**Hand-over note: visit to a university fermentation laboratory**

The customer grows bacteria and yeast, and some cell lines. It needs a benchtop glass stirred-tank bioreactor to run under controllers it already owns. Counting other users of that controller, we expect 200 a year.

**The culture**
- 0.75 to 1.8 L, for up to a week, with 75 mm free above it for foam.
- Stirring up to 2,200 rpm. The controller gives 24 V, 80 W.
- 3.5 L/min of gas through the culture, and two more gases let in above it.
- At 37 °C, with 10 °C cooling water, no more than 100 ml of water lost a day.
- Cell density followed from 1 L upward, without another probe in the culture.
- The controller limits gas to 0.5 bar. The vessel must hold that if the exhaust filter clogs.
- Harvest through a tube, leaving 150 ml at most.

**Connections**
- pH and oxygen probes, 12 mm by 225 mm, PG 13.5 thread; temperature and level probes; inoculation by syringe; three spare places.
- Four feed lines of 4 mm hose. Culture gas, exhaust and harvest use 6 mm hose, cooling water and the two upper gases 8 mm.
- The controller can heat with an electric blanket up to 10 mm thick, or with tempered water.

**Handling**
- Sterilised assembled and upright at 121 °C for 25 minutes, in a chamber 300 mm across and 550 mm high. Whatever cannot take steam comes off by hand.
- Opened without tools, then washed with detergent and 70% ethanol.
- Carried filled by one person: 12 kg at most.
- 280 mm of bench width, leads not counted.
- Must not fall over when tilted 10° (IEC 61010-1).

**Our side**
We make laboratory apparatus in steel and glass. We have one welder and no moulding tools.

---

**What the brief asks of the structure**

- Pressure: 0.5 bar inside a 144 mm seal circle lifts the lid with 0.05 × 16,290 mm² = 814 N.
- Mass: 12 kg less 1.8 kg of culture leaves 10.2 kg for everything else.
- Torque: a 48 mm disc turbine in a fully baffled tank has a power number near 5. At 2,200 rpm it takes 5 × 1000 × 36.7² × 0.048⁵ / 2π = 0.273 N m. Probes baffle less than that.

**Design decisions**

1. **One glass wall, heated by the blanket.** A water jacket 160 mm across and 180 mm high adds about 0.8 kg of glass and 0.6 kg of water. The filled reactor would then weigh 13 kg. The cost of a single wall is that a blanket cannot cool.

2. **A 130 mm bore.** At 1.8 L the surface lies 90 mm under the lid's spigot. A 110 mm bore would raise the liquid by about 50 mm, lengthen the shaft equally and crowd the ports. The glass is borosilicate 3.3, 4 mm thick.

3. **The glass hangs by its flange.** A flat-bottomed vessel could stand on the base, but a 4 mm flat floor sees 0.75 × 0.05 × (65/4)² = 9.9 MPa, above the 7 MPa usually allowed. A dished crown sees 0.05 × 136/8 = 0.85 MPa, so the bottom is dished and the flange carries the weight. Four 10 mm posts join an open base to a 10 mm support ring. A horseshoe would save about 0.4 kg but leave the front of the flange unsupported. I estimate 6.7 MPa in the glass at its tips, close to the limit, so the ring is closed and carries the flange all round. The glass thickens to 8 mm under its flange, where it bends most, and a PTFE seat keeps it off the steel.

4. **A lid that cannot be overtightened.** Three hand screws pull the headplate down on a 4 mm silicone cord. Finger-tight, the cord is squeezed 20%. After another 0.2 mm, at 25%, the screws' shoulders meet the support ring. Plain screws would pass any extra torque into the glass.

5. **Fifteen ports in one solid plate.** The 316L headplate is 18 mm thick where the ports are: a 16 mm port and a 2 mm floor. Its rim is 7 mm. O-rings seal on the port floors, so the threads stay outside the seal. Sparger, harvest pipe and condenser slide in glands with ETFE ferrules and can be set in height.

6. **A top drive whose motor lifts off.** A magnetic coupling would avoid a shaft seal, but its inner half needs bearings inside the sterile space. I use two 607 bearings above a pressure seal with PTFE lips. The motor slides over the bearing housing; its weight holds it down and a pin stops it turning. It gives 0.22 N m continuously and 0.28 N m at peak.

7. **A 7 mm shaft.** With the impeller at its lowest, the overhang is 216 mm beyond bearings 30 mm apart. The end stiffness is 3EI/(L²(L + 30)) = 5.9 N/mm. With about 60 g moving, the shaft whirls near 3,000 rpm. A 6 mm shaft has 54% of that stiffness and would whirl near 2,200 rpm, which is the top speed. The impeller slides along a flat, so small batches still cover it.

8. **Gas in through a fork, out through a condenser.** Twelve 0.5 mm holes face down, so the gas blows the fork empty. Six lie under the impeller and six lie 2 to 7 mm outside its edge. At 37 °C, 3.5 L/min of saturated gas carries off 5.04 m³ × 44 g = 220 g of water a day, so a plain exhaust fails. A water-jacketed chamber with nine baffles returns the condensate down an 8 mm neck.

9. **Cell density read through the glass.** Two modules clamp to the posts and face each other. One sends an infrared beam past the shaft; the other measures straight and scattered light. They slide to suit the level and come off at a neck under the support ring. The blanket needs openings for the beam.

**Making 200 a year**

- Base and support ring: laser-cut 304 plate, then drilled. The support ring's seat is milled.
- Posts, housing, glands, plugs and fittings: turned, with thread reliefs and seats open to the tool.
- Headplate: turned, milled, tapped and electropolished, with no welds.
- Sparger and exhaust tubes, handles: bent at 1.5 diameters or more at the centreline, except the handles at 1.25.
- Sparger, condenser, feed, harvest pipe and impeller: TIG-welded 316L. This is all the welder's work: 33 joints a unit, 6,600 a year. The hours they take must be worked out.
- Vessel: blown, annealed, and ground at neck and flange.
- Module cases and covers: sintered PA12, which needs no mould. Melted-in brass inserts take the knob screws.
- Bought: motor, bearings, seals, ferrules, probes, sockets, lenses and standard screws.

**Assembly**

1. Screw the posts to the base and push in the feet.
2. Screw the handles to the support ring, set it on the posts and lock it with set screws.
3. Lay in the PTFE seat and lower the glass.
4. Build seal, bearings, shaft and lower coupling into the housing, then screw it into the headplate.
5. Fit the impeller, plugs, septum port, gas inlet, feed and slack glands. Put the sparger in from below.
6. Lower the headplate and tighten its screws evenly.
7. Add harvest pipe, condenser and probes.
8. Clamp on the side modules and set the motor in place.

**Check against the brief**

- 0.75 to 1.8 L: met. With the impeller lowest, 0.6 L covers it; at its normal height it needs about 0.95 L.
- 75 mm for foam: met, 90 mm.
- A week's run: to be tested on the shaft seal, which sees up to 2,200 × 60 × 168 = 22 million turns.
- 2,200 rpm on 24 V, 80 W: to be tested. The fully baffled torque exceeds the motor's continuous rating by a quarter; I expect less. Seal drag comes on top. Above 0.22 N m, the impeller must shrink to 45 mm: 0.273 × (45/48)⁵ = 0.20 N m.
- 3.5 L/min: met. The holes pass it at 25 m/s, with a drop far below 0.5 bar. The two upper gases have their own inlet: met.
- 100 ml of water a day: to be tested. I estimate that the condenser takes out 90% of what can condense, which leaves a loss of about 65 ml from the culture gas. The upper gases add to it; the buyer must state their flow.
- Cell density from 1 L: to be tested. With the impeller at its normal height, the beam at 1 L must pass below it. The path there is clear, but bubbles and the vortex will disturb it; how to average that out is still to be settled.
- 0.5 bar: to be tested. The headplate is 4.6 mm thick over its O-ring groove. The pressure puts 271 N on each screw. The cord pushes back with roughly 1.5 N/mm, 680 N in all, which adds 227 N. Together, at 18.5 mm and spread over 37 mm, they give about 70 MPa; 316L may yield at 170 MPa. A 5 mm rim would save 0.3 kg, but leave 2.6 mm over the groove and see about 220 MPa. Before release, the bending stress under the glass flange must be calculated, and the glass must pass its pressure test on the support ring.
- 150 ml left: met, about 100 ml, with the harvest pipe lowered until its nipple meets the gland.
- Probes, syringe, hoses and spares: met, with four spare ports. One swivel elbow of the upper gases must be turned aside to make room for the syringe. The fixed level probe switches near 0.95 L, so it warns of a low level and not of overfilling. Smaller batches need a longer probe, an overfill alarm a shorter one; we must ask which is wanted.
- Blanket: met, 21 mm clear between glass and modules.
- Sterilising at 121 °C: to be tested on the whole assembly. Motor and modules come off by hand.
- Chamber: met, 251 mm across and 485 mm high.
- Opening without tools: met. Washing: the wetted materials stand detergent and 70% ethanol. Whether the welded condenser and the sparger rinse clean isn't shown, and needs a trial with dried culture.
- 12 kg filled: met, 9.8 + 1.8 = 11.6 kg without blanket and hoses. If these exceed 0.4 kg, they must come off first.
- 280 mm of bench: met, 250 mm over the receiver's socket.
- 10° tilt: to be tested. Feet 70 mm from the centre and a centre of mass about 245 mm up give roughly 16°.
- The customer's controllers: open. They must drive a brushless motor with Hall sensors and serve two 5 V modules, which the buyer has yet to confirm.

One need is missed: holding 37 °C on long fast runs. At top speed the stirrer puts roughly 35 W into the culture, and the growing cells add more. Such runs will need a cooling finger in a spare port. That passes only a 6 mm tube, which at the probes' depth has about 2,200 mm² in 1.8 L. How much heat the cells give off, how the water runs in and out of so thin a finger and how much heat it then removes must still be worked out, and whether one finger is enough must be tested with a dense culture. The model has no cooling finger.

design.py (build123d, millimetres) builds the pieces and their assembly, and ends with product, the parts list, where each made piece names the folder of its shop programs. Its other words: bodies: what moves as one, the first standing still; joins: how the copies of a body hold; joints: a tree, each at 0 in the pose drawn; stops: copies that meet at the end of a range; followers: pushed along until they touch; order: each copy with the way it comes from, and how far; show: about six seconds of the product at work; pushed: stays until it is moved on; yearly: how many are made in a year; spec: the ratings, loads, sizes and flows of such a product; harnesses: wires and cables with their ends, holds and runs, cut to length; fills: oil, gas, sand, potting or vacuum in a vessel, not drawn. Part 1 of 2:

FILE: design.py
"""Autoclavable 2 L glass stirred-tank bioreactor: stand, vessel, headplate, top drive and turbidity modules."""
from collections import namedtuple
from math import acos, atan2, cos, degrees, hypot, radians, sin, tan

from build123d import *


# Stand
FOOT_D, FOOT_H, FOOT_AT, FOOT_STEM = 12, 2, (72, 70), (5, 3.5)  # pushed into holes, so that they outlast the autoclave
BASE_R, BASE_BORE, BASE_T, EAR_R = 117, 176, 6, 9
POST_X, POST_Y, POST_D, POST_L = 102, 56, 10, 262
POST_TAP, POST_TAP_L = 5, 13
PEG_D, PEG_L, PEG_GROOVE_D, PEG_GROOVE_W, PEG_SCREW_Z = 7.9, 7.5, 7, 4.15, 4.3
GATE_D, GATE_Z = 7.5, (POST_L - 16, POST_L - 4)  # a neck under the ring, the one place where a module comes off
RING_T, RING_R, RING_X, RING_WAIST = 10, 108, 113, (89, 32)
RING_BORE, PEG_HOLE_D, PEG_HOLE_L, SEAT_D, SEAT_L = 149, 8, 8, 164.5, 5
LINER_D, LINER_BORE, LINER_T, LINER_CHAMFER = 164, 146.6, 3, 2
HANDLE_X, HANDLE_Y, HANDLE_H, HANDLE_D, HANDLE_BEND = 107, 40, 52, 8, 10
HANDLE_TAP, HANDLE_TAP_L = 4, 12
POST_Z = FOOT_H + BASE_T
RING_Z = POST_Z + POST_L
CORNERS = [(1, 1), (-1, 1), (-1, -1), (1, -1)]
POSTS = [(a * POST_X, b * POST_Y) for a, b in CORNERS]
HANDLE_FEET = [(a * HANDLE_X, b * HANDLE_Y) for a, b in CORNERS]
FEET = [(a * FOOT_AT[0], b * FOOT_AT[1]) for a, b in CORNERS]
CLEAR = {3: 3.4, 4: 4.5, 5: 5.5, 8: 9}
SUNK_HEAD = 2.24  # ISO 10642 head, in diameters

# Vessel, from the floor
BORE, GLASS_WALL, GLASS_Z, CROWN_R, KNUCKLE_R = 130, 4, 40, 138, 16
FLANGE_D, FLANGE_Z, RIM_Z = 162, RING_Z + RING_T - SEAT_L + LINER_T, 292.2  # the flange dips into the support ring's recess, clear of the steel
GLASS_NECK_D, GLASS_NECK_L, GLASS_TAPER_L = 146, 5, 21  # the wall doubles under the flange, where it bends most
MARK_Z, MARK_PITCH, MARKS, MARK_ANGLE, MARK_W, MARK_DEPTH = 110, 19.4, 6, 250, 1.2, 0.15  # 750 to 2000 ml, with the inserts in place
GLASS_R = BORE / 2 + GLASS_WALL

# Headplate; it and its fittings have z = 0 on its top face
LID_Z, LID_D, LID_RIM_T = 300, 198, 7  # a 5 mm rim would yield over its groove
LID_T, SPIGOT_D = 18, 126
GROOVE_D, GROOVE_W, GROOVE_L, LID_RING_D, LID_CORD = 144, 5, 2.4, 135, 4  # 60 Shore A; stretched 3%, it stays in its groove
SQUEEZED, PORT_LEAD = 0.8, (0.5, 1.4)  # each port's O-ring or ferrule lies on its floor
Port = namedtuple("Port", "d pitch core tube hole cord relief length depth tap", defaults=(16, 13))
M12 = Port(12, 1, 11, 6, 6.3, 2, 2, 10)
M14 = Port(14, 1, 13, 8, 8.3, 2, 2, 10)
M16 = Port(16, 2, 14, 10, 10.3, 2.5, 3.15, 11.2)
PG = Port(20.4, 1.41, 19, 12, 12.3, 2.5, 2.15, 8.5, 12, 9.8)  # PG 13.5, for 12 mm electrodes with 10.5 or more from hexagon to washer
M24 = Port(24, 1, 23, 18, 18.5, 2, 2, 10)
DRIVE, FEED, PH, OXYGEN, SPARGER, CONDENSER = (0, 0), (-9, -48), (42, 22), (48, -18), (-32, -36), (-24, 42)
HARVEST, SEPTUM, GAS, LEVEL = (-50, -22), (-30, -13), (-47, 6), (14, -53)
PT1000 = (25, 45)  # behind the shaft
SPARES = [(25, -21), (-47, 27), (2, 50), (8, 31)]
PORTS = {M12: [HARVEST, SEPTUM, GAS, LEVEL, PT1000, *SPARES], M14: [SPARGER], M16: [CONDENSER], PG: [PH, OXYGEN], M24: [DRIVE, FEED]}
CLAMP_R, CLAMP_ANGLES = 88, (90, 210, 330)
CLAMP_D, CLAMP_L, CLAMP_SHANK_D, CLAMP_RELIEF, TAKE_UP = 6, 30, 8, (4.6, 1.5), 0.2
CLAMP_SHANK_L = LID_Z - RING_Z - RING_T - TAKE_UP
CLAMP_NECK, CLAMP_HEAD, CLAMP_FLATS = (14, 10), (20, 30), (12, 15)  # diameter or width, height

# Fittings
Gland = namedtuple("Gland", "port af hex_h collar_d height")
GLANDS = {HARVEST: Gland(M12, 14, 7, 11, 21), SPARGER: Gland(M14, 14, 15, 12, 16), CONDENSER: Gland(M16, 18, 29, 15, 34)}  # tall hexagons take a spanner above their neighbours
GLAND_LIFT, WEDGE, WEDGE_ANGLE, FERRULE_LIP = 1, 1, 20, 0.3  # a gland stands clear of the plate and bears on its ferrule alone
PLUG, SEPTUM_PORT = Gland(M12, 14, 7, 12, 12), Gland(M12, 14, 6, 10, 16)
TUBE_PLAY, TUBE_WALL, PASSAGE_D = 0.1, 1, 4
NECK_D, NECK_PITCH, NECK_L, NECK_RELIEF = 9.2, 1.5, 7, (7.2, 1.5)  # 9-425 vial neck
CAP_D, CAP_H = 12, 7.5
SEPTUM_T, ELBOW_TAP = 1.3, 7
GAS_D, GAS_H, GAS_WAIST, GAS_FLATS, ELBOW_Z = 16, 41, (13, 21, 25), (12, 15), 33
FEED_D, FEED_H, FEED_TUBE_D, FEED_TUBE_BORE, FEED_TUBE_Z, FEED_CIRCLE = 27, 10, 4.5, 2.1, (-24, 25), 11
FEED_WAIST = (25, 2, 6)  # diameter, heights
FEED_NECK_D, FEED_BARB = 3.7, (9, 4)  # for 4 mm hose; lengths of the whole and of its cone
HOSE_FOOT, HOSE_BORE, HOSE_STEM_D, HOSE_BARB_D, HOSE_L = (8, 3), 4.5, 6.2, 7.5, 16  # for 6 mm hose
HARVEST_Z = (-232, 31.5)
PROBE_TIP, LEVEL_TIP = -225, -175
ELBOW_L, ELBOW_MOUTH = 17, 12
SPARGER_Z, SPARGER_BEND, SPARGER_ANGLE, SPARGER_REACH = (-225, 18), 12, 40, 24
FORK_W, FORK_L, FORK_INLET = 38, 44, 5
JET_D, JETS = 0.5, range(15, 41, 5)  # underneath, so that the gas blows the fork empty; they pass 20 L a minute at 0.3 bar
STOPPER_H, STOPPER_L, COPE = 2, 0.5, 0.5  # the welds melt the stoppers' short spigots and leave no crevice
LEAN, LEAN_TURN, GAS_TUBE_Z, KINK_Z, KINK_R, GAS_TUBE_L = 18, -35, -20, 41, 24, 13
SHELL_D, SHELL_WALL, SHELL_L = 30, 1.5, 112
END_T, END_SPIGOT_L, END_COLLAR, END_SOCKET_L = 3, 2, (14, 5), 1
CHAMBER_D, BAFFLE_D, BAFFLE_T, BAFFLE_EDGE, BAFFLES, BAFFLE_PITCH, BAFFLE_ROD_D = 22, 19.7, 1, 4.5, 9, 12.5, 4
NIPPLE_D, NIPPLE_BORE, NIPPLE_L, BARB_D, BARB_L, NIPPLE_Z = 8, 5.5, 18, 9.4, 6, (14, 98)  # for 8 mm hose
SHELL_AT = GAS_TUBE_L + END_COLLAR[1]

# Drive; its +x points to the back of the stand
BACK = 60
HOUSING_D, HOUSING_H, HOUSING_FLATS = 32, 22, (27, 9)  # the flats stand above the plugs
NOSE_D, NOSE_H, NOSE_CONE, NOSE_RELIEF = 25.9, 43.5, (21.5, 2.5), (25.3, 34, 39)  # on the short land above the relief a tilted motor can't wedge
BEARING_D, BEARING_W, BEARING_Z = 19, 6, (4, 34)  # 607, sealed, with a grease that bears steam
SEAL_D, SEAL_W, SEAL_Z, THROAT_D = 16, 7, -7, 14  # the wide throat lets the seal be rinsed, and pushed out
WEEP_D, WEEP_Z = 2.5, 1.75  # drains the room over the seal, and shows when that leaks
CIRCLIP_T, CIRCLIP_W, CIRCLIP_DEPTH, CIRCLIP_B = 1, 1.1, 0.3, 1.75  # snap rings without lugs, which clear the shaft's clips
CIRCLIPS = {SEAL_D: SEAL_Z + SEAL_W + 0.2, BEARING_D: BEARING_Z[1] + BEARING_W}  # bore: height
SPRING_D, SPRING_WIRE, SPRING_COILS, SPRING_FREE = 10, 1, 10, 33  # preloads the inner rings
SPACER_D, SPACER_BORE = 18.8, 15.5  # between the outer rings
PIN_D, PIN_L, PIN_Z, PIN_FLOOR, NOTCH_W, NOTCH_LEAD = 3, 6, 32, 10.35, 3.4, 1.5
SHAFT_D, SHAFT_Z = 7, (-210, 57)  # its critical speed is 1.3 times the top speed or more, wherever the impeller is set
SHAFT_FLATS, FLAT_X = [(-198, -135), (47, 57)], 2.5  # set lowest, the impeller is covered by 0.6 L
CLIP_D, CLIP_T, CLIP_GROOVE = 6, 0.7, 0.8  # DIN 6799
CLIP_ROOM = 0.3  # over the lower clip, so that the spring's force goes through the balls
SHAFT_PLAY = 0.005  # ground to g6, so that the spring can slide the inner rings
CLIP_Z = (BEARING_Z[0] - CLIP_ROOM - CLIP_GROOVE, BEARING_Z[1] + BEARING_W)
IMPELLER_Z, IMPELLER_D, DISC_D, DISC_T, HUB_D, HUB_H, HUB_SCREW_Z = -180, 48, 36, 1.5, 15, 19, 13
BLADES, BLADE_L, BLADE_H, BLADE_T, BLADE_SLOT = 6, 12, 10, 1, 1.7
DOG_Z, DOG_D, DOG_H, DOG_BORE_L, TONGUE, TONGUE_LEAD, DOG_SCREW_Z = 44, 15, 24, 14, (4, 7), 1, 8
SLINGER_D, SLINGER_T, SLINGER_H = 24, 2, 3
COUPLING_Z, COUPLING_D, COUPLING_H, SLOT, CROSS_PIN_D, CROSS_PIN_Z = 62, 16, 19, (4.5, 7), 2, 14
GRUB, GRUB_L = 4, 5  # set screws of the ring, the dog and the impeller; the last is wetted and takes no thread-locker
SLEEVE_TOP, COLUMN_D, COLUMN_TOP, MOTOR_FLANGE_T = 48, 25, 82, 3
SLEEVE_BORE, COLUMN_BORE, MOTOR_Z = 26, 22, 91  # the column's bore centres the motor
MOTOR_D, MOTOR_L, MOTOR_SHAFT_D, MOTOR_SHAFT_L, MOTOR_CIRCLE, MOTOR_SCREW = 40, 56, 6, 20, 34, 3
COVER_D, COVER_H = 42, 82
COVER_BORE, COVER_TOP_BORE, COVER_CAP_T, COVER_CAP_L = MOTOR_D + 0.1, 36, 1.5, 2.5
COVER_Z, COVER_WALL = COLUMN_TOP + MOTOR_FLANGE_T, (COVER_D - COVER_BORE) / 2
COVER_SCREW, COVER_SCREW_L, COVER_SCREW_Z, COVER_SCREW_ANGLES = 3, 5, 3, (-40, 40)
COVER_SOCKET_D, COVER_SOCKET_Z, COVER_SPOT, COVER_SOCKET_L = 12, 70.5, (15, 1.4), 17  # push-pull socket size 1B, M12 x 1, on a spot face
SOCKET_THREAD, SOCKET_PITCH = 8, 0.5  # M8 panel socket, IEC 61076-2-104

# Side modules; origin midway between two posts, +x outward. They are built as a turbidity meter
MODULE_Z, CASE_X, CASE_Y, CASE_Z, CASE_WALL = 240, (-9, 15), 31, (-16.5, 18), 2.5
ARM_X, ARM_END, ARM_H, HOOK_D = -7, 72, 20, 10.4
LIP_MOUTH, LIP_H, VEE = 8, 10, 30  # lips keep each fork on its post, and the knob presses that into a vee, which holds the aim
PAD_D, PAD_L, PAD_SQUEEZE = 4, 6, 0.8  # their drag carries the module while its knobs are slack
PRINT_PLAY, GLUE_PLAY = 0.5, 0.3
LAMP_D, LAMP_Y, LAMP_Z, WINDOW_D = 4, 8, 7, 4
# The filled glass bends the beam past shaft and probes onto the first window. The second lies 17 mm off its edge, and sees only scattered light
SENDER_WINDOW, RECEIVER_WINDOWS = 12, [-5, 20]
SNOUT_D, SNOUT_L, COLLIMATOR_D, COLLIMATOR_T = 10, 3, 6, (1.5, 2.5)  # the lamp lies in the focus, and the beam spreads 2 degrees
SENDER_SOCKET = (4, 17)
RECEIVER_SOCKET = (14, 2)  # on the outer face
BOSS_AT, BOSS_D, BOSS_H, BOSS_PILOT = (9, 25), 6, 9, 1.7
BOARD_X, BOARD_W, BOARD_H, BOARD_T, GUIDE = -3.8, 56, 31.4, 1.6, 2.5
BOARD_Z = (CASE_Z[0] + CASE_Z[1] - CASE_WALL) / 2
KNOB_Y, KNOB_D, KNOB_T, KNOB_EDGE, KNOB_HUB = 74, 28, 12, 3, (12, 11)
KNOB_TAP, KNOB_ROD_L, KNOB_TAP_L, INSERT_D, INSERT_L = 6, 25, 14, 8, 9.5

STANDING = (Align.CENTER, Align.CENTER, Align.MIN)
HANGING = (Align.CENTER, Align.CENTER, Align.MAX)
OUTWARD, FLIP = Rot(0, 90, 0), Rot(180, 0, 0)  # turn +z to +x and to -z


def polar(r, angle):
    return r * cos(radians(angle)), r * sin(radians(angle))


def half(*points):
    """Half section of a round piece, as (radius, height)."""
    with BuildSketch(Plane.XZ) as section:
        with BuildLine():
            Polyline(*points, close=True)
        make_face()
    return section.sketch


def solid(*profile):
    """Half section inside a profile that runs from one end to the other."""
    return half((0, profile[0][1]), *profile, (0, profile[-1][1]))


def blind(d, depth):
    """Half section of a drilled hole, entering upward from z = 0."""
    return half((0, 0), (d / 2, 0), (d / 2, depth), (0, depth + 0.3 * d))


def hexagon(af, z=0):
    with BuildSketch(Plane.XY.offset(z)) as section:
        RegularPolygon(af / 2, 6, major_radius=False)
    return section.sketch


def flats(width, height, top):
    """What two flats, facing +x and -x, take away below top."""
    with BuildSketch(Plane.XY.offset(top - height)) as waste:
        Rectangle(width + 30, 40)
        Rectangle(width, 40, mode=Mode.SUBTRACT)
    return extrude(waste.sketch, height, mode=Mode.PRIVATE)


def ring(outer, inner, height, z=0):
    with BuildPart(Plane.XY.offset(z)) as part:
        Cylinder(outer / 2, height, align=STANDING)
        Hole(inner / 2)
    return part.part


def turned(*profile, bore=0):
    with BuildPart() as part:
        revolve(solid(*profile))
        if bore:
            Hole(bore / 2)
    return part.part


def piped(path, d, wall=0):
    """Rod or tube along a line."""
    with BuildPart() as pipe:
        with BuildSketch(Plane(path @ 0, z_dir=path % 0)):
            Circle(d / 2)
            if wall:
                Circle(d / 2 - wall, mode=Mode.SUBTRACT)
        sweep(path=path)
    return pipe.part


def root(port):
    return port.d / 2 - 0.65 * port.pitch - 0.05


def nose(port):
    return SQUEEZED * port.cord - port.depth


def foot(port, spigot=True):
    """Profile of what screws into a port: a coned spigot that carries the O-ring, a nose that squeezes it, the thread and its relief."""
    r, stem = root(port), port.tube / 2
    tip = [(stem - PORT_LEAD[0], -LID_T), (stem, PORT_LEAD[1] - LID_T), (stem, nose(port))] if spigot else []
    return [*tip, (r, nose(port)), (r, -port.length), (port.d / 2, port.d / 2 - r - port.length), (port.d / 2, -port.relief), (r, -port.relief), (r, 0)]


# ---- Stand

def blend(r):
    """The angle at which a straight edge touches both the ear round a post and a circle about the axis."""
    return degrees(atan2(POST_Y, POST_X) + acos((r - EAR_R) / hypot(POST_X, POST_Y)))


def base_outline():
    with BuildSketch() as outline:
        with BuildLine():
            ear = CenterArc((POST_X, POST_Y), EAR_R, 0, blend(BASE_R))
            tangent = polar(BASE_R, blend(BASE_R))
            Line((POST_X + EAR_R, 0), ear @ 0)
            Line(ear @ 1, tangent)
            RadiusArc(tangent, (0, BASE_R), -BASE_R)
            mirror(about=Plane.YZ)
            mirror(about=Plane.XZ)
        make_face()
        Circle(BASE_BORE / 2, mode=Mode.SUBTRACT)
    return outline.sketch


def make_base():
    with BuildPart() as base:
        extrude(base_outline(), BASE_T, dir=(0, 0, 1))
        with Locations(*[Pos(p) * FLIP for p in POSTS]):
            CounterSinkHole(CLEAR[POST_TAP] / 2, SUNK_HEAD * POST_TAP / 2, counter_sink_angle=90)
        with Locations(*FEET):
            add(revolve(blind(*FOOT_STEM), mode=Mode.PRIVATE), mode=Mode.SUBTRACT)
    return base.part


PEG_GROOVE_Z = (POST_L + PEG_SCREW_Z - PEG_GROOVE_W / 2, POST_L + PEG_SCREW_Z + PEG_GROOVE_W / 2)
POST_PEG = [(POST_D / 2, POST_L), (PEG_D / 2, POST_L), (PEG_D / 2, POST_L + PEG_L - 0.3), (PEG_D / 2 - 0.3, POST_L + PEG_L)]


def tapped(d, pitch, length):
    """Half section of a blind tapped hole, entering upward from z = 0."""
    core, depth = (d - pitch) / 2, length + 3 * pitch
    return half((0, 0), (d / 2, 0), (d / 2, length), (core, length), (core, depth), (0, depth + 0.6 * core))


def make_post():
    with BuildPart() as post:
        revolve(solid((POST_D / 2, 0), *POST_PEG))
        add(ring(POST_D, PEG_GROOVE_D, PEG_GROOVE_W, PEG_GROOVE_Z[0]), mode=Mode.SUBTRACT)
        add(ring(POST_D, GATE_D, GATE_Z[1] - GATE_Z[0], GATE_Z[0]), mode=Mode.SUBTRACT)
        revolve(tapped(POST_TAP, 0.8, POST_TAP_L), mode=Mode.SUBTRACT)
    return post.part


def ring_outline():
    with BuildSketch() as outline:
        with BuildLine():
            ear = CenterArc((POST_X, POST_Y), EAR_R, 0, blend(RING_R))
            tangent = polar(RING_R, blend(RING_R))
            x, y = RING_WAIST
            FilletPolyline((x, 0), (x, y), (RING_X, y), ear @ 0, radius=3)
            Line(ear @ 1, tangent)
            RadiusArc(tangent, (0, RING_R), -RING_R)
            mirror(about=Plane.YZ)
            mirror(about=Plane.XZ)
        make_face()
        Circle(RING_BORE / 2, mode=Mode.SUBTRACT)
    return outline.sketch


CLAMPS = [polar(CLAMP_R, a) for a in CLAMP_ANGLES]
PEG_SCREWS = [Pos(x, y, PEG_SCREW_Z) * Rot(0, 0, 45 + 90 * k) * OUTWARD for k, (x, y) in enumerate(POSTS)]


def make_support_ring():
    """Carries the glass by its flange, all round."""
    with BuildPart() as support:
        extrude(ring_outline(), RING_T, dir=(0, 0, 1))
        with Locations((0, 0, RING_T)):
            Cylinder(SEAT_D / 2, SEAT_L, align=HANGING, mode=Mode.SUBTRACT)
        with Locations(*CLAMPS):
            Hole(CLAMP_D / 2)
        with Locations(*POSTS):
            Cylinder(PEG_HOLE_D / 2, PEG_HOLE_L, align=STANDING, mode=Mode.SUBTRACT)
        with Locations(*PEG_SCREWS):
            Cylinder(GRUB / 2, EAR_R + 1, align=STANDING, mode=Mode.SUBTRACT)
        with Locations(*[Pos(p) * FLIP for p in HANDLE_FEET]):
            CounterSinkHole(CLEAR[HANDLE_TAP] / 2, SUNK_HEAD * HANDLE_TAP / 2, counter_sink_angle=90)
    return support.part


LINER_PROFILE = [(LINER_BORE / 2, 0), (LINER_BORE / 2, LINER_T - LINER_CHAMFER), (LINER_BORE / 2 + LINER_CHAMFER, LINER_T)]


def make_seat_ring():
    """Keeps steel off the glass and centres it by its neck."""
    with BuildPart() as liner:
        revolve(half(*LINER_PROFILE, (LINER_D / 2, LINER_T), (LINER_D / 2, 0)))
    return liner.part


def make_handle():
    with BuildLine(Plane.YZ) as path:
        FilletPolyline((-HANDLE_Y, 0), (-HANDLE_Y, HANDLE_H), (HANDLE_Y, HANDLE_H), (HANDLE_Y, 0), radius=HANDLE_BEND)
    with BuildPart() as handle:
        add(piped(path.wire(), HANDLE_D))
        with Locations((0, -HANDLE_Y), (0, HANDLE_Y)):
            add(revolve(tapped(HANDLE_TAP, 0.7, HANDLE_TAP_L), mode=Mode.PRIVATE), mode=Mode.SUBTRACT)
    return handle.part


# ---- Vessel

def dish(inset):
    """The dished bottom, inset from the outside: pole, then middle and end of the crown and of the knuckle."""
    crown, knuckle, r = CROWN_R - inset, KNUCKLE_R - inset, GLASS_R - KNUCKLE_R
    pole = Vector(0, GLASS_Z + CROWN_R)
    centre = pole + Vector(r, -((CROWN_R - KNUCKLE_R) ** 2 - r ** 2) ** 0.5)
    angle = Vector(0, -1).get_angle(centre - pole)
    arcs = [(pole, crown, 0), (pole, crown, angle / 2), (pole, crown, angle), (centre, knuckle, 45 + angle / 2), (centre, knuckle, 90)]
    return [(c.X + size * sin(radians(a)), c.Y - size * cos(radians(a))) for c, size, a in arcs]


FLANGE = [(GLASS_R, FLANGE_Z - GLASS_NECK_L - GLASS_TAPER_L, 20), (GLASS_NECK_D / 2, FLANGE_Z - GLASS_NECK_L, 10), (GLASS_NECK_D / 2, FLANGE_Z, 3),
          (FLANGE_D / 2, FLANGE_Z, 1), (FLANGE_D / 2, RIM_Z, 1.5), (BORE / 2, RIM_Z, 1.5)]  # radius, height, corner
MARK_HEIGHTS = [MARK_Z + k * MARK_PITCH for k in range(MARKS)]


def make_vessel():
    with BuildPart() as vessel:
        with BuildSketch(Plane.XZ) as section:
            with BuildLine():
                outer, inner = dish(0), dish(GLASS_WALL)
                for points in (outer, inner):
                    ThreePointArc(*points[:3])
                    ThreePointArc(*points[2:])
                Polyline(outer[-1], *[p[:2] for p in FLANGE], inner[-1])
                Line(outer[0], inner[0])
            make_face()
            for r, z, corner in FLANGE:
                fillet(section.vertices().sort_by_distance((r, z, 0))[0], corner)
        revolve()
        with Locations(*[Rot(0, 0, MARK_ANGLE) * Pos(GLASS_R, 0, z) for z in MARK_HEIGHTS]):
            Box(2 * MARK_DEPTH, 20, MARK_W, mode=Mode.SUBTRACT)
    return vessel.part


# ---- Headplate and its fittings

LID_PROFILE = [(SPIGOT_D / 2 - 1, -LID_T), (SPIGOT_D / 2, 1 - LID_T), (SPIGOT_D / 2, -LID_RIM_T), (LID_D / 2 - 0.5, -LID_RIM_T),
               (LID_D / 2, 0.5 - LID_RIM_T), (LID_D / 2, -0.5), (LID_D / 2 - 0.5, 0)]


def make_headplate():
    with BuildPart() as lid:
        revolve(solid(*LID_PROFILE))
        add(ring(GROOVE_D + GROOVE_W, GROOVE_D - GROOVE_W, GROOVE_L, -LID_RIM_T), mode=Mode.SUBTRACT)
        with Locations(*CLAMPS):
            Hole(CLEAR[CLAMP_SHANK_D] / 2)
        for port, places in PORTS.items():
            with Locations(*places):
                CounterBoreHole(port.hole / 2, port.core / 2, port.depth)
                Cylinder(port.d / 2, port.tap, align=HANGING, mode=Mode.SUBTRACT)
    return lid.part


CLAMP_THREAD_Z = -CLAMP_SHANK_L - CLAMP_RELIEF[1]
CLAMP_PROFILE = [(CLAMP_D / 2 - 0.7, -CLAMP_L), (CLAMP_D / 2, 0.7 - CLAMP_L), (CLAMP_D / 2, CLAMP_THREAD_Z), (CLAMP_RELIEF[0] / 2, CLAMP_THREAD_Z), (CLAMP_RELIEF[0] / 2, -CLAMP_SHANK_L),
                 (CLAMP_SHANK_D / 2, -CLAMP_SHANK_L), (CLAMP_SHANK_D / 2, 0), (CLAMP_NECK[0] / 2, 0), (CLAMP_NECK[0] / 2, CLAMP_NECK[1]),
                 (CLAMP_HEAD[0] / 2 - 1, CLAMP_NECK[1]), (CLAMP_HEAD[0] / 2, CLAMP_NECK[1] + 1), (CLAMP_HEAD[0] / 2, CLAMP_HEAD[1] - 1), (CLAMP_HEAD[0] / 2 - 1, CLAMP_HEAD[1])]


def make_lid_screw():
    """Finger-tight, it squeezes the O-ring 20% and can be taken up further. At 25% its shoulder seats, which limits the load on the glass."""
    with BuildPart() as screw:
        revolve(solid(*CLAMP_PROFILE))
        add(flats(*CLAMP_FLATS, CLAMP_HEAD[1]), mode=Mode.SUBTRACT)
    return screw.part


def crown(fitting):
    """Profile above the plate of a fitting turned from hexagon bar."""
    corner, collar = 0.58 * fitting.af, fitting.collar_d / 2
    return [(corner, 0), (corner, fitting.hex_h - 0.7), (fitting.af / 2, fitting.hex_h), (collar, fitting.hex_h), (collar, fitting.height - 0.5), (collar - 0.5, fitting.height)]


def hex_fitting(fitting, profile, bore=0):
    with BuildPart() as part:
        revolve(solid(*profile))
        with BuildSketch():
            Circle(fitting.af)
            add(hexagon(fitting.af), mode=Mode.SUBTRACT)
        extrude(amount=fitting.hex_h, mode=Mode.SUBTRACT)
        if bore:
            Hole(bore / 2)
    return part.part


def wedge(port, lip, below=0):
    """The cone between a gland and its ferrule, from below the gland's nose to where it is lip clear of the tube."""
    r, slope = port.tube / 2, tan(radians(WEDGE_ANGLE))
    return [(r + WEDGE + below * slope, nose(port) - below), (r + lip, nose(port) + (WEDGE - lip) / slope)]


def make_gland(fitting):
    """A nut that wedges a ferrule between the port's floor and a tube, to seal and grip it."""
    with BuildPart() as gland:
        add(hex_fitting(fitting, foot(fitting.port, False) + crown(fitting), fitting.port.tube + TUBE_PLAY))
        revolve(solid(*wedge(fitting.port, TUBE_PLAY / 2)), mode=Mode.SUBTRACT)
    return gland.part


def make_blind_plug():
    return hex_fitting(PLUG, foot(M12) + crown(PLUG))


NECK_TOP = SEPTUM_PORT.height + NECK_L
NECK = [(NECK_RELIEF[0] / 2, SEPTUM_PORT.height), (NECK_RELIEF[0] / 2, SEPTUM_PORT.height + NECK_RELIEF[1]), (NECK_D / 2, SEPTUM_PORT.height + NECK_RELIEF[1]),
        (NECK_D / 2, NECK_TOP - 0.6), (NECK_D / 2 - 0.6, NECK_TOP)]


def make_septum_port():
    return hex_fitting(SEPTUM_PORT, foot(M12) + crown(SEPTUM_PORT) + NECK, PASSAGE_D)


GAS_PROFILE = [(GAS_D / 2, 0), (GAS_D / 2, GAS_H - 0.5), (GAS_D / 2 - 0.5, GAS_H)]


def make_gas_head():
    """Joins two gas lines and leads them into the headspace."""
    with BuildPart() as head:
        revolve(solid(*foot(M12), *GAS_PROFILE))
        add(ring(GAS_D, GAS_WAIST[0], GAS_WAIST[2] - GAS_WAIST[1], GAS_WAIST[1]), mode=Mode.SUBTRACT)
        add(flats(*GAS_FLATS, GAS_H), mode=Mode.SUBTRACT)
        with Locations(Pos(0, 0, ELBOW_Z) * OUTWARD):
            Hole(ELBOW_TAP / 2)
        with Locations((0, 0, ELBOW_Z)):
            Cylinder(PASSAGE_D / 2, ELBOW_Z + LID_T, align=HANGING, mode=Mode.SUBTRACT)
    return head.part


FEED_PROFILE = [(FEED_D / 2, 0), (FEED_D / 2, FEED_H - 1), (FEED_D / 2 - 1, FEED_H)]
FEED_TUBES = [polar(FEED_CIRCLE / 2, a) for a in range(-30, 330, 90)]


def make_feed_body():
    with BuildPart() as body:
        revolve(solid(*foot(M24), *FEED_PROFILE))  # the rim is knurled
        add(ring(FEED_D, FEED_WAIST[0], FEED_WAIST[2] - FEED_WAIST[1], FEED_WAIST[1]), mode=Mode.SUBTRACT)
        with Locations(*FEED_TUBES):
            Hole((FEED_TUBE_D + TUBE_PLAY) / 2)
    return body.part


def barb(stem_d, crest_d, length, top):
    """Profile of a hose barb that ends at top."""
    return [(stem_d / 2, top - length), (crest_d / 2, top - length), (crest_d / 2, top - length + 1), (stem_d / 2 - 0.25, top)]


FEED_NECK_Z = FEED_TUBE_Z[1] - FEED_BARB[0]
FEED_TUBE = [(FEED_TUBE_D / 2, FEED_TUBE_Z[0]), (FEED_TUBE_D / 2, FEED_NECK_Z), (FEED_NECK_D / 2, FEED_NECK_Z), *barb(FEED_NECK_D, FEED_TUBE_D, FEED_BARB[1], FEED_TUBE_Z[1])]
HOSE_NIPPLE = [(HOSE_FOOT[0] / 2, 0), (HOSE_FOOT[0] / 2, HOSE_FOOT[1]), (HOSE_STEM_D / 2, HOSE_FOOT[1]), *barb(HOSE_STEM_D, HOSE_BARB_D, BARB_L, HOSE_L)]


def make_feed_tube():
    return turned(*FEED_TUBE, bore=FEED_TUBE_BORE)


def make_hose_nipple():
    """Ends the harvest pipe, the sparger and the condenser. On the harvest pipe its foot meets the gland before the pipe meets the glass."""
    return turned(*HOSE_NIPPLE, bore=HOSE_BORE)


def make_harvest_pipe():
    return ring(M12.tube, M12.tube - 2 * TUBE_WALL, HARVEST_Z[1] - HARVEST_Z[0], HARVEST_Z[0])


def make_sparger_pipe():
    with BuildLine(Plane.XZ) as path:
        FilletPolyline((0, SPARGER_Z[1]), (0, SPARGER_Z[0]), (SPARGER_REACH, SPARGER_Z[0]), radius=SPARGER_BEND)
    with BuildPart() as pipe:
        add(piped(path.wire(), M14.tube, TUBE_WALL))
        with Locations(Pos(SPARGER_REACH + COPE, 0, SPARGER_Z[0]) * Rot(90, 0, 0)):
            Cylinder(M14.tube / 2, 20, mode=Mode.SUBTRACT)  # coped to the fork
    return pipe.part


JET_PLACES = [(x, side * FORK_W / 2, -M14.tube / 2) for side in (-1, 1) for x in JETS]


def make_sparger_fork():
    with BuildLine() as path:
        FilletPolyline((FORK_L, -FORK_W / 2), (0, -FORK_W / 2), (0, FORK_W / 2), (FORK_L, FORK_W / 2), radius=SPARGER_BEND)
    with BuildPart() as fork:
        add(piped(path.wire(), M14.tube, TUBE_WALL))
        with Locations(OUTWARD):
            Cylinder(FORK_INLET / 2, M14.tube, align=HANGING, mode=Mode.SUBTRACT)
        with Locations(*JET_PLACES):
            Cylinder(JET_D / 2, 2 * TUBE_WALL, align=STANDING, mode=Mode.SUBTRACT)
    return fork.part


STOPPER_R = M14.tube / 2 - TUBE_WALL - TUBE_PLAY / 2
STOPPER = [(STOPPER_R, -STOPPER_L), (STOPPER_R, 0), (M14.tube / 2, 0), (M14.tube / 2, STOPPER_H - 1), (M14.tube / 2 - 1, STOPPER_H)]


def make_fork_end():
    with BuildPart() as end:
        revolve(solid(*STOPPER))
    return end.part


def make_exhaust_tube():
    """The condenser's neck; it is turned in its gland to lean away from the motor. Condensate runs back down it against 12 L a minute. Never shut, it is the vessel's relief."""
    top = (-GAS_TUBE_L * sin(radians(LEAN)), KINK_Z + GAS_TUBE_L * cos(radians(LEAN)))
    with BuildLine(Plane.XZ) as path:
        FilletPolyline((0, GAS_TUBE_Z), (0, KINK_Z), top, radius=KINK_R)
    return piped(path.wire(), M16.tube, TUBE_WALL)


def make_condenser_shell():
    with BuildPart() as shell:
        add(ring(SHELL_D, SHELL_D - 2 * SHELL_WALL, SHELL_L))
        with Locations(*[Pos(0, 0, z) * OUTWARD for z in NIPPLE_Z]):
            Cylinder((NIPPLE_D + TUBE_PLAY) / 2, SHELL_D, align=STANDING, mode=Mode.SUBTRACT)
    return shell.part


END_R, END_SPIGOT_R, END_Z = SHELL_D / 2 - SHELL_WALL - 0.1, CHAMBER_D / 2 - TUBE_WALL - 0.1, -END_T - END_SPIGOT_L
END_PROFILE = [(END_SPIGOT_R, END_Z), (END_SPIGOT_R, -END_T), (END_R, -END_T), (END_R, 0), (END_COLLAR[0] / 2, 0), (END_COLLAR[0] / 2, END_COLLAR[1])]
END_BORE = HOSE_FOOT[0] + TUBE_PLAY
FUNNEL = [(END_SPIGOT_R - 0.9, END_Z), (END_BORE / 2, -0.5)]
BAFFLE_ROD_Z = (-END_Z - 1, SHELL_L + END_Z)


def make_condenser_end():
    """Closes the water jacket; its funnel leads the condensate back to the neck."""
    with BuildPart() as end:
        revolve(solid(*END_PROFILE))
        revolve(solid(*FUNNEL), mode=Mode.SUBTRACT)
        Hole(END_BORE / 2)
    return end.part


def make_condenser_chamber():
    """Gas rises inside it and water outside. With the baffles it takes out nine tenths of the vapour that can condense, at 4 L a minute."""
    return ring(CHAMBER_D, CHAMBER_D - 2 * TUBE_WALL, SHELL_L - 2 * END_T, END_T)


def make_baffle():
    with BuildPart() as baffle:
        with BuildSketch():
            Circle(BAFFLE_D / 2)
            Circle((BAFFLE_ROD_D + TUBE_PLAY) / 2, mode=Mode.SUBTRACT)
            with Locations((BAFFLE_EDGE, 0)):
                Rectangle(BAFFLE_D, BAFFLE_D, align=(Align.MIN, Align.CENTER), mode=Mode.SUBTRACT)
        extrude(amount=BAFFLE_T)
    return baffle.part


def make_baffle_rod():
    return turned(*[(BAFFLE_ROD_D / 2, z) for z in BAFFLE_ROD_Z])


NIPPLE = [(NIPPLE_D / 2, 0), *barb(NIPPLE_D, BARB_D, BARB_L, NIPPLE_L)]


def make_water_nipple():
    return turned(*NIPPLE, bore=NIPPLE_BORE)


# ---- Drive

HOUSING_PROFILE = [(HOUSING_D / 2, 0), (HOUSING_D / 2, HOUSING_H - 0.3), (HOUSING_D / 2 - 0.3, HOUSING_H), (NOSE_D / 2, HOUSING_H), (NOSE_D / 2, NOSE_H - NOSE_CONE[1]), (NOSE_CONE[0] / 2, NOSE_H)]
HOUSING_BORE = [(SEAL_D / 2, SEAL_Z), (SEAL_D / 2, BEARING_Z[0] - 1), (SEAL_D / 2 + 0.4, BEARING_Z[0]), (BEARING_D / 2, BEARING_Z[0]), (BEARING_D / 2, NOSE_H - 0.5), (BEARING_D / 2 + 0.5, NOSE_H)]


def make_bearing_housing():
    with BuildPart() as housing:
        revolve(solid(*foot(M24), *HOUSING_PROFILE))
        revolve(solid(*HOUSING_BORE), mode=Mode.SUBTRACT)
        Hole(THROAT_D / 2)
        for d, z in CIRCLIPS.items():
            with Locations((0, 0, z)):
                Cylinder(d / 2 + CIRCLIP_DEPTH, CIRCLIP_W, align=STANDING, mode=Mode.SUBTRACT)
        add(ring(NOSE_D, NOSE_RELIEF[0], NOSE_RELIEF[2] - NOSE_RELIEF[1], NOSE_RELIEF[1]), mode=Mode.SUBTRACT)
        add(flats(*HOUSING_FLATS, HOUSING_H), mode=Mode.SUBTRACT)
        for d, x, z in ((PIN_D, PIN_FLOOR, PIN_Z), (WEEP_D, 0, WEEP_Z)):
            with Locations(Pos(x, 0, z) * OUTWARD):
                Cylinder(d / 2, HOUSING_D, align=STANDING, mode=Mode.SUBTRACT)
    return housing.part


BEARING_GAP = BEARING_Z[1] - BEARING_Z[0] - BEARING_W


def make_bearing_spacer():
    return ring(SPACER_D, SPACER_BORE, BEARING_GAP)


def make_bearing_spring():
    return ring(SPRING_D, SPRING_D - 2 * SPRING_WIRE, BEARING_GAP)


def make_shaft():
    with BuildPart() as shaft:
        with Locations((0, 0, SHAFT_Z[0])):
            Cylinder((SHAFT_D - SHAFT_PLAY) / 2, SHAFT_Z[1] - SHAFT_Z[0], align=STANDING)
        chamfer(shaft.edges().filter_by(GeomType.CIRCLE), 0.5)
        for z in CLIP_Z:
            add(ring(SHAFT_D, CLIP_D, CLIP_GROOVE, z), mode=Mode.SUBTRACT)
        for low, high in SHAFT_FLATS:
            with Locations((FLAT_X + 1, 0, low)):
                Box(2, SHAFT_D, high - low, align=STANDING, mode=Mode.SUBTRACT)
    return shaft.part


HUB_PROFILE = [(DISC_D / 2, -DISC_T / 2), (DISC_D / 2, DISC_T / 2), (HUB_D / 2, DISC_T / 2), (HUB_D / 2, HUB_H - 1.5), (HUB_D / 2 - 1.5, HUB_H)]
HUB_BORE, COUPLING_BORE = SHAFT_D + 0.03, MOTOR_SHAFT_D + 0.03


def grub_hole(z):
    with BuildPart(Pos(0, 0, z) * OUTWARD) as hole:
        Cylinder(GRUB / 2, 10, align=STANDING)
    return hole.part


def make_impeller_hub():
    with BuildPart() as hub:
        revolve(solid(*HUB_PROFILE))
        Hole(HUB_BORE / 2)
        add(grub_hole(HUB_SCREW_Z), mode=Mode.SUBTRACT)
    return hub.part


def make_blade():
    with BuildPart() as blade:
        with BuildSketch() as outline:
            with Locations(((IMPELLER_D - BLADE_L) / 2, 0)):
                RectangleRounded(BLADE_L, BLADE_H, 0.5)
            Rectangle(DISC_D, BLADE_SLOT, mode=Mode.SUBTRACT)
        extrude(amount=BLADE_T)
    return blade.part


SLINGER = [(SLINGER_D / 2, 0), (SLINGER_D / 2, SLINGER_T), (DOG_D / 2, SLINGER_H)]


def make_drive_dog():
    """Its brim roofs the bearings in the autoclave. The motor's notch takes the pin before its coupling reaches this tongue, and leaves it last."""
    with BuildPart() as dog:
        revolve(solid(*SLINGER, (DOG_D / 2, DOG_H)))
        add(flats(*TONGUE, DOG_H), mode=Mode.SUBTRACT)
        chamfer(dog.edges().group_by(Axis.Z)[-1], TONGUE_LEAD)
        revolve(blind(HUB_BORE, DOG_BORE_L), mode=Mode.SUBTRACT)
        add(grub_hole(DOG_SCREW_Z), mode=Mode.SUBTRACT)
    return dog.part


def make_motor_coupling():
    with BuildPart() as coupling:
        add(ring(COUPLING_D, COUPLING_BORE, COUPLING_H))
        Box(SLOT[0], COUPLING_D, SLOT[1], align=STANDING, mode=Mode.SUBTRACT)
        with Locations(Pos(0, 0, CROSS_PIN_Z) * OUTWARD):
            Hole(CROSS_PIN_D / 2)
    return coupling.part


ADAPTER_PROFILE = [(HOUSING_D / 2 - 0.3, HOUSING_H), (HOUSING_D / 2, HOUSING_H + 0.3), (HOUSING_D / 2, SLEEVE_TOP), (COLUMN_D / 2, SLEEVE_TOP + 3), (COLUMN_D / 2, COLUMN_TOP),
                   (COVER_D / 2, COLUMN_TOP), (COVER_D / 2, COVER_Z), (COVER_BORE / 2 - 0.1, COVER_Z), (COVER_BORE / 2 - 0.1, MOTOR_Z - 0.5), (COVER_BORE / 2 - 0.6, MOTOR_Z)]
ADAPTER_BORE = [(SLEEVE_BORE / 2 + 0.6, HOUSING_H), (SLEEVE_BORE / 2, HOUSING_H + 0.6), (SLEEVE_BORE / 2, SLEEVE_TOP - 1), (COLUMN_BORE / 2, SLEEVE_TOP - 1), (COLUMN_BORE / 2, MOTOR_Z)]
MOTOR_SCREWS = [polar(MOTOR_CIRCLE / 2, a) for a in (0, 120, 240)]
COVER_SCREWS = [Rot(0, 0, a) * Pos(COVER_D / 2, 0, COVER_SCREW_Z) * OUTWARD for a in COVER_SCREW_ANGLES]


def make_motor_adapter():
    """Slides over the bearing housing; its notch takes the pin that stops the motor turning."""
    with BuildPart() as adapter:
        revolve(solid(*ADAPTER_PROFILE))
        revolve(solid(*ADAPTER_BORE), mode=Mode.SUBTRACT)
        with Locations(*[(*p, MOTOR_Z) for p in MOTOR_SCREWS]):
            Hole(CLEAR[MOTOR_SCREW] / 2, MOTOR_Z - COLUMN_TOP)
        with BuildSketch(Plane.YZ):
            with Locations((0, HOUSING_H)):
                SlotCenterToCenter(2 * (PIN_Z + 1 - HOUSING_H), NOTCH_W, rotation=90)
                RegularPolygon(NOTCH_W / 2 + NOTCH_LEAD, 4)
        extrude(amount=HOUSING_D, mode=Mode.SUBTRACT)
        with Locations(*[Pos(0, 0, COVER_Z) * place * FLIP * Pos(0, 0, COVER_WALL) for place in COVER_SCREWS]):
            add(revolve(tapped(COVER_SCREW, 0.5, COVER_SCREW_L), mode=Mode.PRIVATE), mode=Mode.SUBTRACT)
    return adapter.part


COVER_L, COVER_STEP = COVER_H - COVER_CAP_T, MOTOR_Z + MOTOR_L - COVER_Z + 0.3
COVER_SOCKET = Pos(COVER_D / 2 - COVER_SPOT[1], 0, COVER_SOCKET_Z) * OUTWARD
COVER_CAP = [(COVER_TOP_BORE / 2 - 0.25, -COVER_CAP_L), (COVER_TOP_BORE / 2 + 0.05, 0.5 - COVER_CAP_L), (COVER_TOP_BORE / 2 + 0.05, 0),
             (COVER_D / 2, 0), (COVER_D / 2, COVER_CAP_T - 0.5), (COVER_D / 2 - 0.5, COVER_CAP_T)]


def make_motor_cover():
    """The motor's heat sink: it slides on over thermal paste. The socket is wired through its open top."""
    with BuildPart() as cover:
        add(ring(COVER_D, COVER_TOP_BORE, COVER_L))
        Cylinder(COVER_BORE / 2, COVER_STEP, align=STANDING, mode=Mode.SUBTRACT)
        with Locations(*COVER_SCREWS):
            Hole(CLEAR[COVER_SCREW] / 2, 2 * COVER_WALL)
        with Locations(COVER_SOCKET):
            Cylinder(COVER_SPOT[0] / 2, COVER_SPOT[1] + 1, align=STANDING, mode=Mode.SUBTRACT)
            Hole((COVER_SOCKET_D + TUBE_PLAY) / 2, COVER_D / 4)
    return cover.part


def make_motor_cap():
    return turned(*COVER_CAP)


# ---- Turbidity modules

CASE_MID, CASE_W = sum(CASE_X) / 2, CASE_X[1] - CASE_X[0]
PAD_Y = POST_Y - POST_D / 2 + PAD_SQUEEZE - PAD_L
SNOUT = Pos(CASE_X[0], SENDER_WINDOW) * Rot(0, -90, 0)
BOSSES = [(BOSS_AT[0], side * BOSS_AT[1]) for side in (-1, 1)]


def module_case(windows, outer_holes):
    """A box, open below. Its two forks go over a pair of posts, and the knobs clamp them there."""
    with BuildPart() as arm:
        with BuildSketch():
            Polygon((ARM_X, CASE_Y - 3), (CASE_X[1], CASE_Y - 3), (CASE_X[1], POST_Y + 5), (-ARM_X, ARM_END), (ARM_X, ARM_END), align=None)
            with Locations((0, POST_Y)):
                Circle(HOOK_D / 2, mode=Mode.SUBTRACT)
                Polygon((0, 0), polar(HOOK_D / 2, 270 - VEE), (0, -HOOK_D / 2 / cos(radians(VEE))), polar(HOOK_D / 2, 270 + VEE), align=None, mode=Mode.SUBTRACT)
                Rectangle(-ARM_X, LIP_MOUTH, align=(Align.MAX, Align.CENTER), mode=Mode.SUBTRACT)
        extrude(amount=CASE_Z[1], both=True)
        for z, side in ((-LIP_H / 2, Align.MAX), (LIP_H / 2, Align.MIN)):
            with Locations((0, POST_Y, z)):
                Box(-ARM_X, HOOK_D, 2 * ARM_H, align=(Align.MAX, Align.CENTER, side), mode=Mode.SUBTRACT)
        with BuildSketch(Plane.YZ):
            Polygon((CASE_Y - 3, CASE_Z[0]), (POST_Y - 7, -ARM_H / 2), (ARM_END, -ARM_H / 2), (ARM_END, ARM_H / 2), (CASE_Y - 3, ARM_H / 2), align=None)
        extrude(amount=CASE_X[1], both=True, mode=Mode.INTERSECT)
        with Locations(Pos(0, ARM_END) * Rot(-90, 0, 0)):
            CounterBoreHole(PAD_D / 2, INSERT_D / 2, ARM_END - POST_Y, ARM_END - PAD_Y)
        mirror(about=Plane.XZ)
    with BuildPart() as case:
        with BuildSketch(Plane.XY.offset(CASE_Z[0])), Locations((CASE_MID, 0)):
            RectangleRounded(CASE_W, 2 * CASE_Y, CASE_WALL)
        extrude(amount=CASE_Z[1] - CASE_Z[0])
        fillet(case.edges().group_by(Axis.Z)[-1], 1)
        add(arm.part)
        with BuildSketch(Plane.XY.offset(CASE_Z[0])):
            with Locations((CASE_MID, 0)):
                Rectangle(CASE_W - 2 * CASE_WALL, BOARD_W - 2 * GUIDE)
            with Locations((BOARD_X + BOARD_T / 2, 0)):
                Rectangle(BOARD_T + PRINT_PLAY, BOARD_W + PRINT_PLAY)
        extrude(amount=CASE_Z[1] - CASE_WALL - CASE_Z[0], mode=Mode.SUBTRACT)
        with Locations(*[(x, y, CASE_Z[0]) for x, y in BOSSES]):
            Box(BOSS_D + 1, BOSS_D, BOSS_H, align=STANDING)
            Cylinder(BOSS_PILOT / 2, BOSS_H - 1.5, align=STANDING, mode=Mode.SUBTRACT)
        with Locations(*[Pos(CASE_X[0], y) * OUTWARD for y in windows]):
            Hole((WINDOW_D + GLUE_PLAY) / 2, CASE_WALL + 0.1)
        for y, z, d in outer_holes:
            with Locations(Pos(CASE_X[1], y, z) * OUTWARD):
                Hole(d / 2, CASE_WALL + 0.1)
    return case.part


def make_sender_case():
    with BuildPart() as case:
        add(module_case([SENDER_WINDOW], [(y, LAMP_Z, LAMP_D + GLUE_PLAY) for y in (-LAMP_Y, LAMP_Y)]))
        add(SNOUT * ring(SNOUT_D, COLLIMATOR_D + GLUE_PLAY, SNOUT_L))
    return case.part


def make_receiver_case():
    return module_case(RECEIVER_WINDOWS, [(*RECEIVER_SOCKET, SOCKET_THREAD + PRINT_PLAY)])


def make_receiver_cover():
    with BuildPart() as cover:
        with BuildSketch(Plane.XY.offset(CASE_Z[0])):
            with Locations((CASE_MID, 0)):
                RectangleRounded(CASE_W, 2 * CASE_Y, CASE_WALL)
            with Locations(*BOSSES):
                Circle(1.25, mode=Mode.SUBTRACT)
        extrude(amount=-CASE_WALL)
    return cover.part


def make_sender_cover():
    with BuildPart() as cover:
        add(make_receiver_cover())
        with Locations((*SENDER_SOCKET, CASE_Z[0])):
            Hole((SOCKET_THREAD + PRINT_PLAY) / 2)
    return cover.part


def make_board():
    with BuildPart() as board:
        Box(BOARD_W, BOARD_H, BOARD_T, align=STANDING)
    return board.part


def make_knob():
    with BuildPart() as knob:
        with Locations((0, 0, KNOB_HUB[1])):
            Cylinder(KNOB_D / 2, KNOB_T, align=STANDING)
        fillet(knob.edges().filter_by(GeomType.CIRCLE), KNOB_EDGE)
        Cylinder(KNOB_HUB[0] / 2, KNOB_HUB[1], align=STANDING)
        revolve(tapped(KNOB_TAP, 1, KNOB_TAP_L), mode=Mode.SUBTRACT)
    return knob.part


# ---- Bought parts

def screw(d, length, head, top=0):
    """Socket screw; head is the profile that follows the shank."""
    with BuildPart() as part:
        revolve(solid((d / 2, -length), *head))
        extrude(hexagon(d / 2 + 0.3, top), -0.45 * d, mode=Mode.SUBTRACT)
    return part.part


def sunk_screw(d, length):
    return screw(d, length, [(d / 2, -(SUNK_HEAD - 1) * d / 2), (SUNK_HEAD * d / 2, 0)])


def button_screw(length):
    return screw(3, length, [(1.5, 0), (2.85, 0), (2.85, 0.4), (1.5, 1.65)], 1.65)


def set_screw():
    with BuildPart() as part:
        revolve(solid((GRUB / 2 - 0.45, -GRUB_L), (GRUB / 2, 0.45 - GRUB_L), (GRUB / 2, 0)))
        extrude(hexagon(2), -2, mode=Mode.SUBTRACT)
    return part.part


def o_ring(bore, cord):
    with BuildPart() as part:
        Torus((bore + cord) / 2, cord / 2)
    return part.part


def open_ring(outer, inner, thickness, gap):
    with BuildPart() as part:
        add(ring(outer, inner, thickness))
        with Locations((outer / 2, 0)):
            Box(outer, gap, 3 * thickness, mode=Mode.SUBTRACT)
    return part.part


def circlip(bore):
    d = bore + 2 * CIRCLIP_DEPTH
    return Pos(0, 0, CIRCLIPS[bore]) * open_ring(d, d - 2 * CIRCLIP_B, CIRCLIP_T, 4)


def ferrule(place):
    port = GLANDS[place].port
    cone, r, floor = wedge(port, FERRULE_LIP, GLAND_LIFT), port.tube / 2, -port.depth - GLAND_LIFT
    with BuildPart() as part:
        revolve(half((r, floor), (cone[0][0], floor), *cone, (r, cone[1][1])))
    return at(place, GLAND_LIFT) * part.part


def make_lip_seal():
    r = SHAFT_D / 2
    lips = [(r - 0.15, SEAL_W - 1), (r + 0.8, SEAL_W - 2), (r + 0.8, SEAL_W / 2), (r - 0.15, 1.5), (r + 0.5, 0.5), (r + 2, 0.5)]
    with BuildPart() as seal:
        revolve(half((SEAL_D / 2, 0), (SEAL_D / 2, SEAL_W), (r + 0.5, SEAL_W), *lips, (r + 2, SEAL_W - 2), (SEAL_D / 2 - 1.5, SEAL_W - 2), (SEAL_D / 2 - 1.5, 0)))
    return seal.part


def domed(d, edge, height):
    """A cylinder under a spherical cap."""
    with BuildPart() as part:
        with BuildSketch(Plane.XZ):
            with BuildLine():
                Polyline((0, height), (0, 0), (d / 2, 0), (d / 2, edge))
                TangentArc((0, height), (d / 2, edge), tangent=(1, 0))
            make_face()
        revolve()
    return part.part

def probe(port, stem_d, tip, af, hex_z, head):
    """A probe that screws into a port: stem, thread, hexagon and the profile of its head."""
    slim = stem_d < port.tube
    with BuildPart() as part:
        revolve(solid((stem_d / 4, tip), (stem_d / 2, tip + stem_d / 4), (stem_d / 2, -LID_T if slim else nose(port)), *foot(port, slim)[:-2], (port.d / 2, hex_z[0]), *head))
        extrude(hexagon(af, hex_z[0]), hex_z[1] - hex_z[0])
    return part.part


def make_ph_nut():
    with BuildPart() as nut:
        revolve(solid(*foot(PG, False)[:-2], (PG.d / 2, 3)))
        extrude(hexagon(17, 3), 13)
        Hole(PG.tube / 2)
    return nut.part


def make_elbow():
    with BuildPart() as elbow:
        revolve(solid((ELBOW_TAP / 2, -5), (ELBOW_TAP / 2, 0), (4.5, 0), (4.5, ELBOW_L)))
        extrude(hexagon(10), 7)
        with Locations(Pos(0, 0, ELBOW_L) * Rot(90, 0, 0)):
            add(turned((4, -6), (5.5, -4.5), (5.5, 2), (6.5, 3), (6.5, 10), (5, 10), (5, 11), (6.5, 11), (6.5, ELBOW_MOUTH)))
            add(turned((PASSAGE_D / 2, -2.5), (PASSAGE_D / 2, 2), (4, 2), (4, ELBOW_MOUTH)), mode=Mode.SUBTRACT)
        with Locations((0, 0, ELBOW_L)):
            Cylinder(PASSAGE_D / 2, ELBOW_L + 5, align=HANGING, mode=Mode.SUBTRACT)
    return elbow.part


def make_septum_cap():
    with BuildPart() as cap:
        revolve(solid((CAP_D / 2, 0), (CAP_D / 2, CAP_H - 0.5), (CAP_D / 2 - 0.5, CAP_H)))
        Cylinder(NECK_D / 2, CAP_H - 1, align=STANDING, mode=Mode.SUBTRACT)
        Hole(2.75)
    return cap.part


def make_motor():
    with BuildPart() as motor:
        revolve(solid((COLUMN_BORE / 2 - 0.03, -2), (COLUMN_BORE / 2 - 0.03, 0), (MOTOR_D / 2, 0), (MOTOR_D / 2, MOTOR_L)))
        Cylinder(MOTOR_SHAFT_D / 2 + 0.03, 20, mode=Mode.SUBTRACT)
        with Locations(*MOTOR_SCREWS):
            Cylinder(MOTOR_SCREW / 2, 6, align=STANDING, mode=Mode.SUBTRACT)
    return motor.part


def make_motor_shaft():
    with BuildPart() as shaft:
        revolve(solid((MOTOR_SHAFT_D / 2, -MOTOR_SHAFT_L), (MOTOR_SHAFT_D / 2, 10)))
        with Locations(Pos(0, 0, COUPLING_Z + CROSS_PIN_Z - MOTOR_Z) * OUTWARD):
            Hole(CROSS_PIN_D / 2)
    return shaft.part


def make_socket():
    with BuildPart() as socket:
        revolve(solid((2.5, -8), (2.5, -6), (SOCKET_THREAD / 2, -6), (SOCKET_THREAD / 2, 15)))
        extrude(hexagon(10), 4)
        with Locations((0, 0, 15)):
            Cylinder(2.8, 7, align=HANGING, mode=Mode.SUBTRACT)
    return socket.part


def make_motor_socket():
    r = COVER_SOCKET_D / 2
    with BuildPart() as socket:
        revolve(solid((r - 2, -COVER_SOCKET_L), (r - 2, -12), (r - 1, -12), (r - 1, -9), (r, -9), (r, 0), (r + 1, 0), (r + 1, 1), (r + 0.5, 1.5)))
        with Locations((0, 0, 1.5)):
            Hole(r - 1.5, 10)
    return socket.part


def panel_nut(d):
    with BuildPart() as nut:
        extrude(hexagon(d + 2), 2.5)
        Hole(d / 2)
    return nut.part


# ---- Places

def at(place, z=0):
    return Pos(*place, LID_Z + z)


def port_seals(port):
    return [at(place, SQUEEZED * port.cord / 2 - port.depth) * o_ring(port.tube - 0.5, port.cord) for place in PORTS[port] if place not in GLANDS]


AXIS = at(DRIVE) * Rot(0, 0, BACK)
FORK = at(SPARGER) * Rot(0, 0, SPARGER_ANGLE) * Pos(SPARGER_REACH + COPE, 0, SPARGER_Z[0])
EXHAUST = at(CONDENSER) * Rot(0, 0, LEAN_TURN)
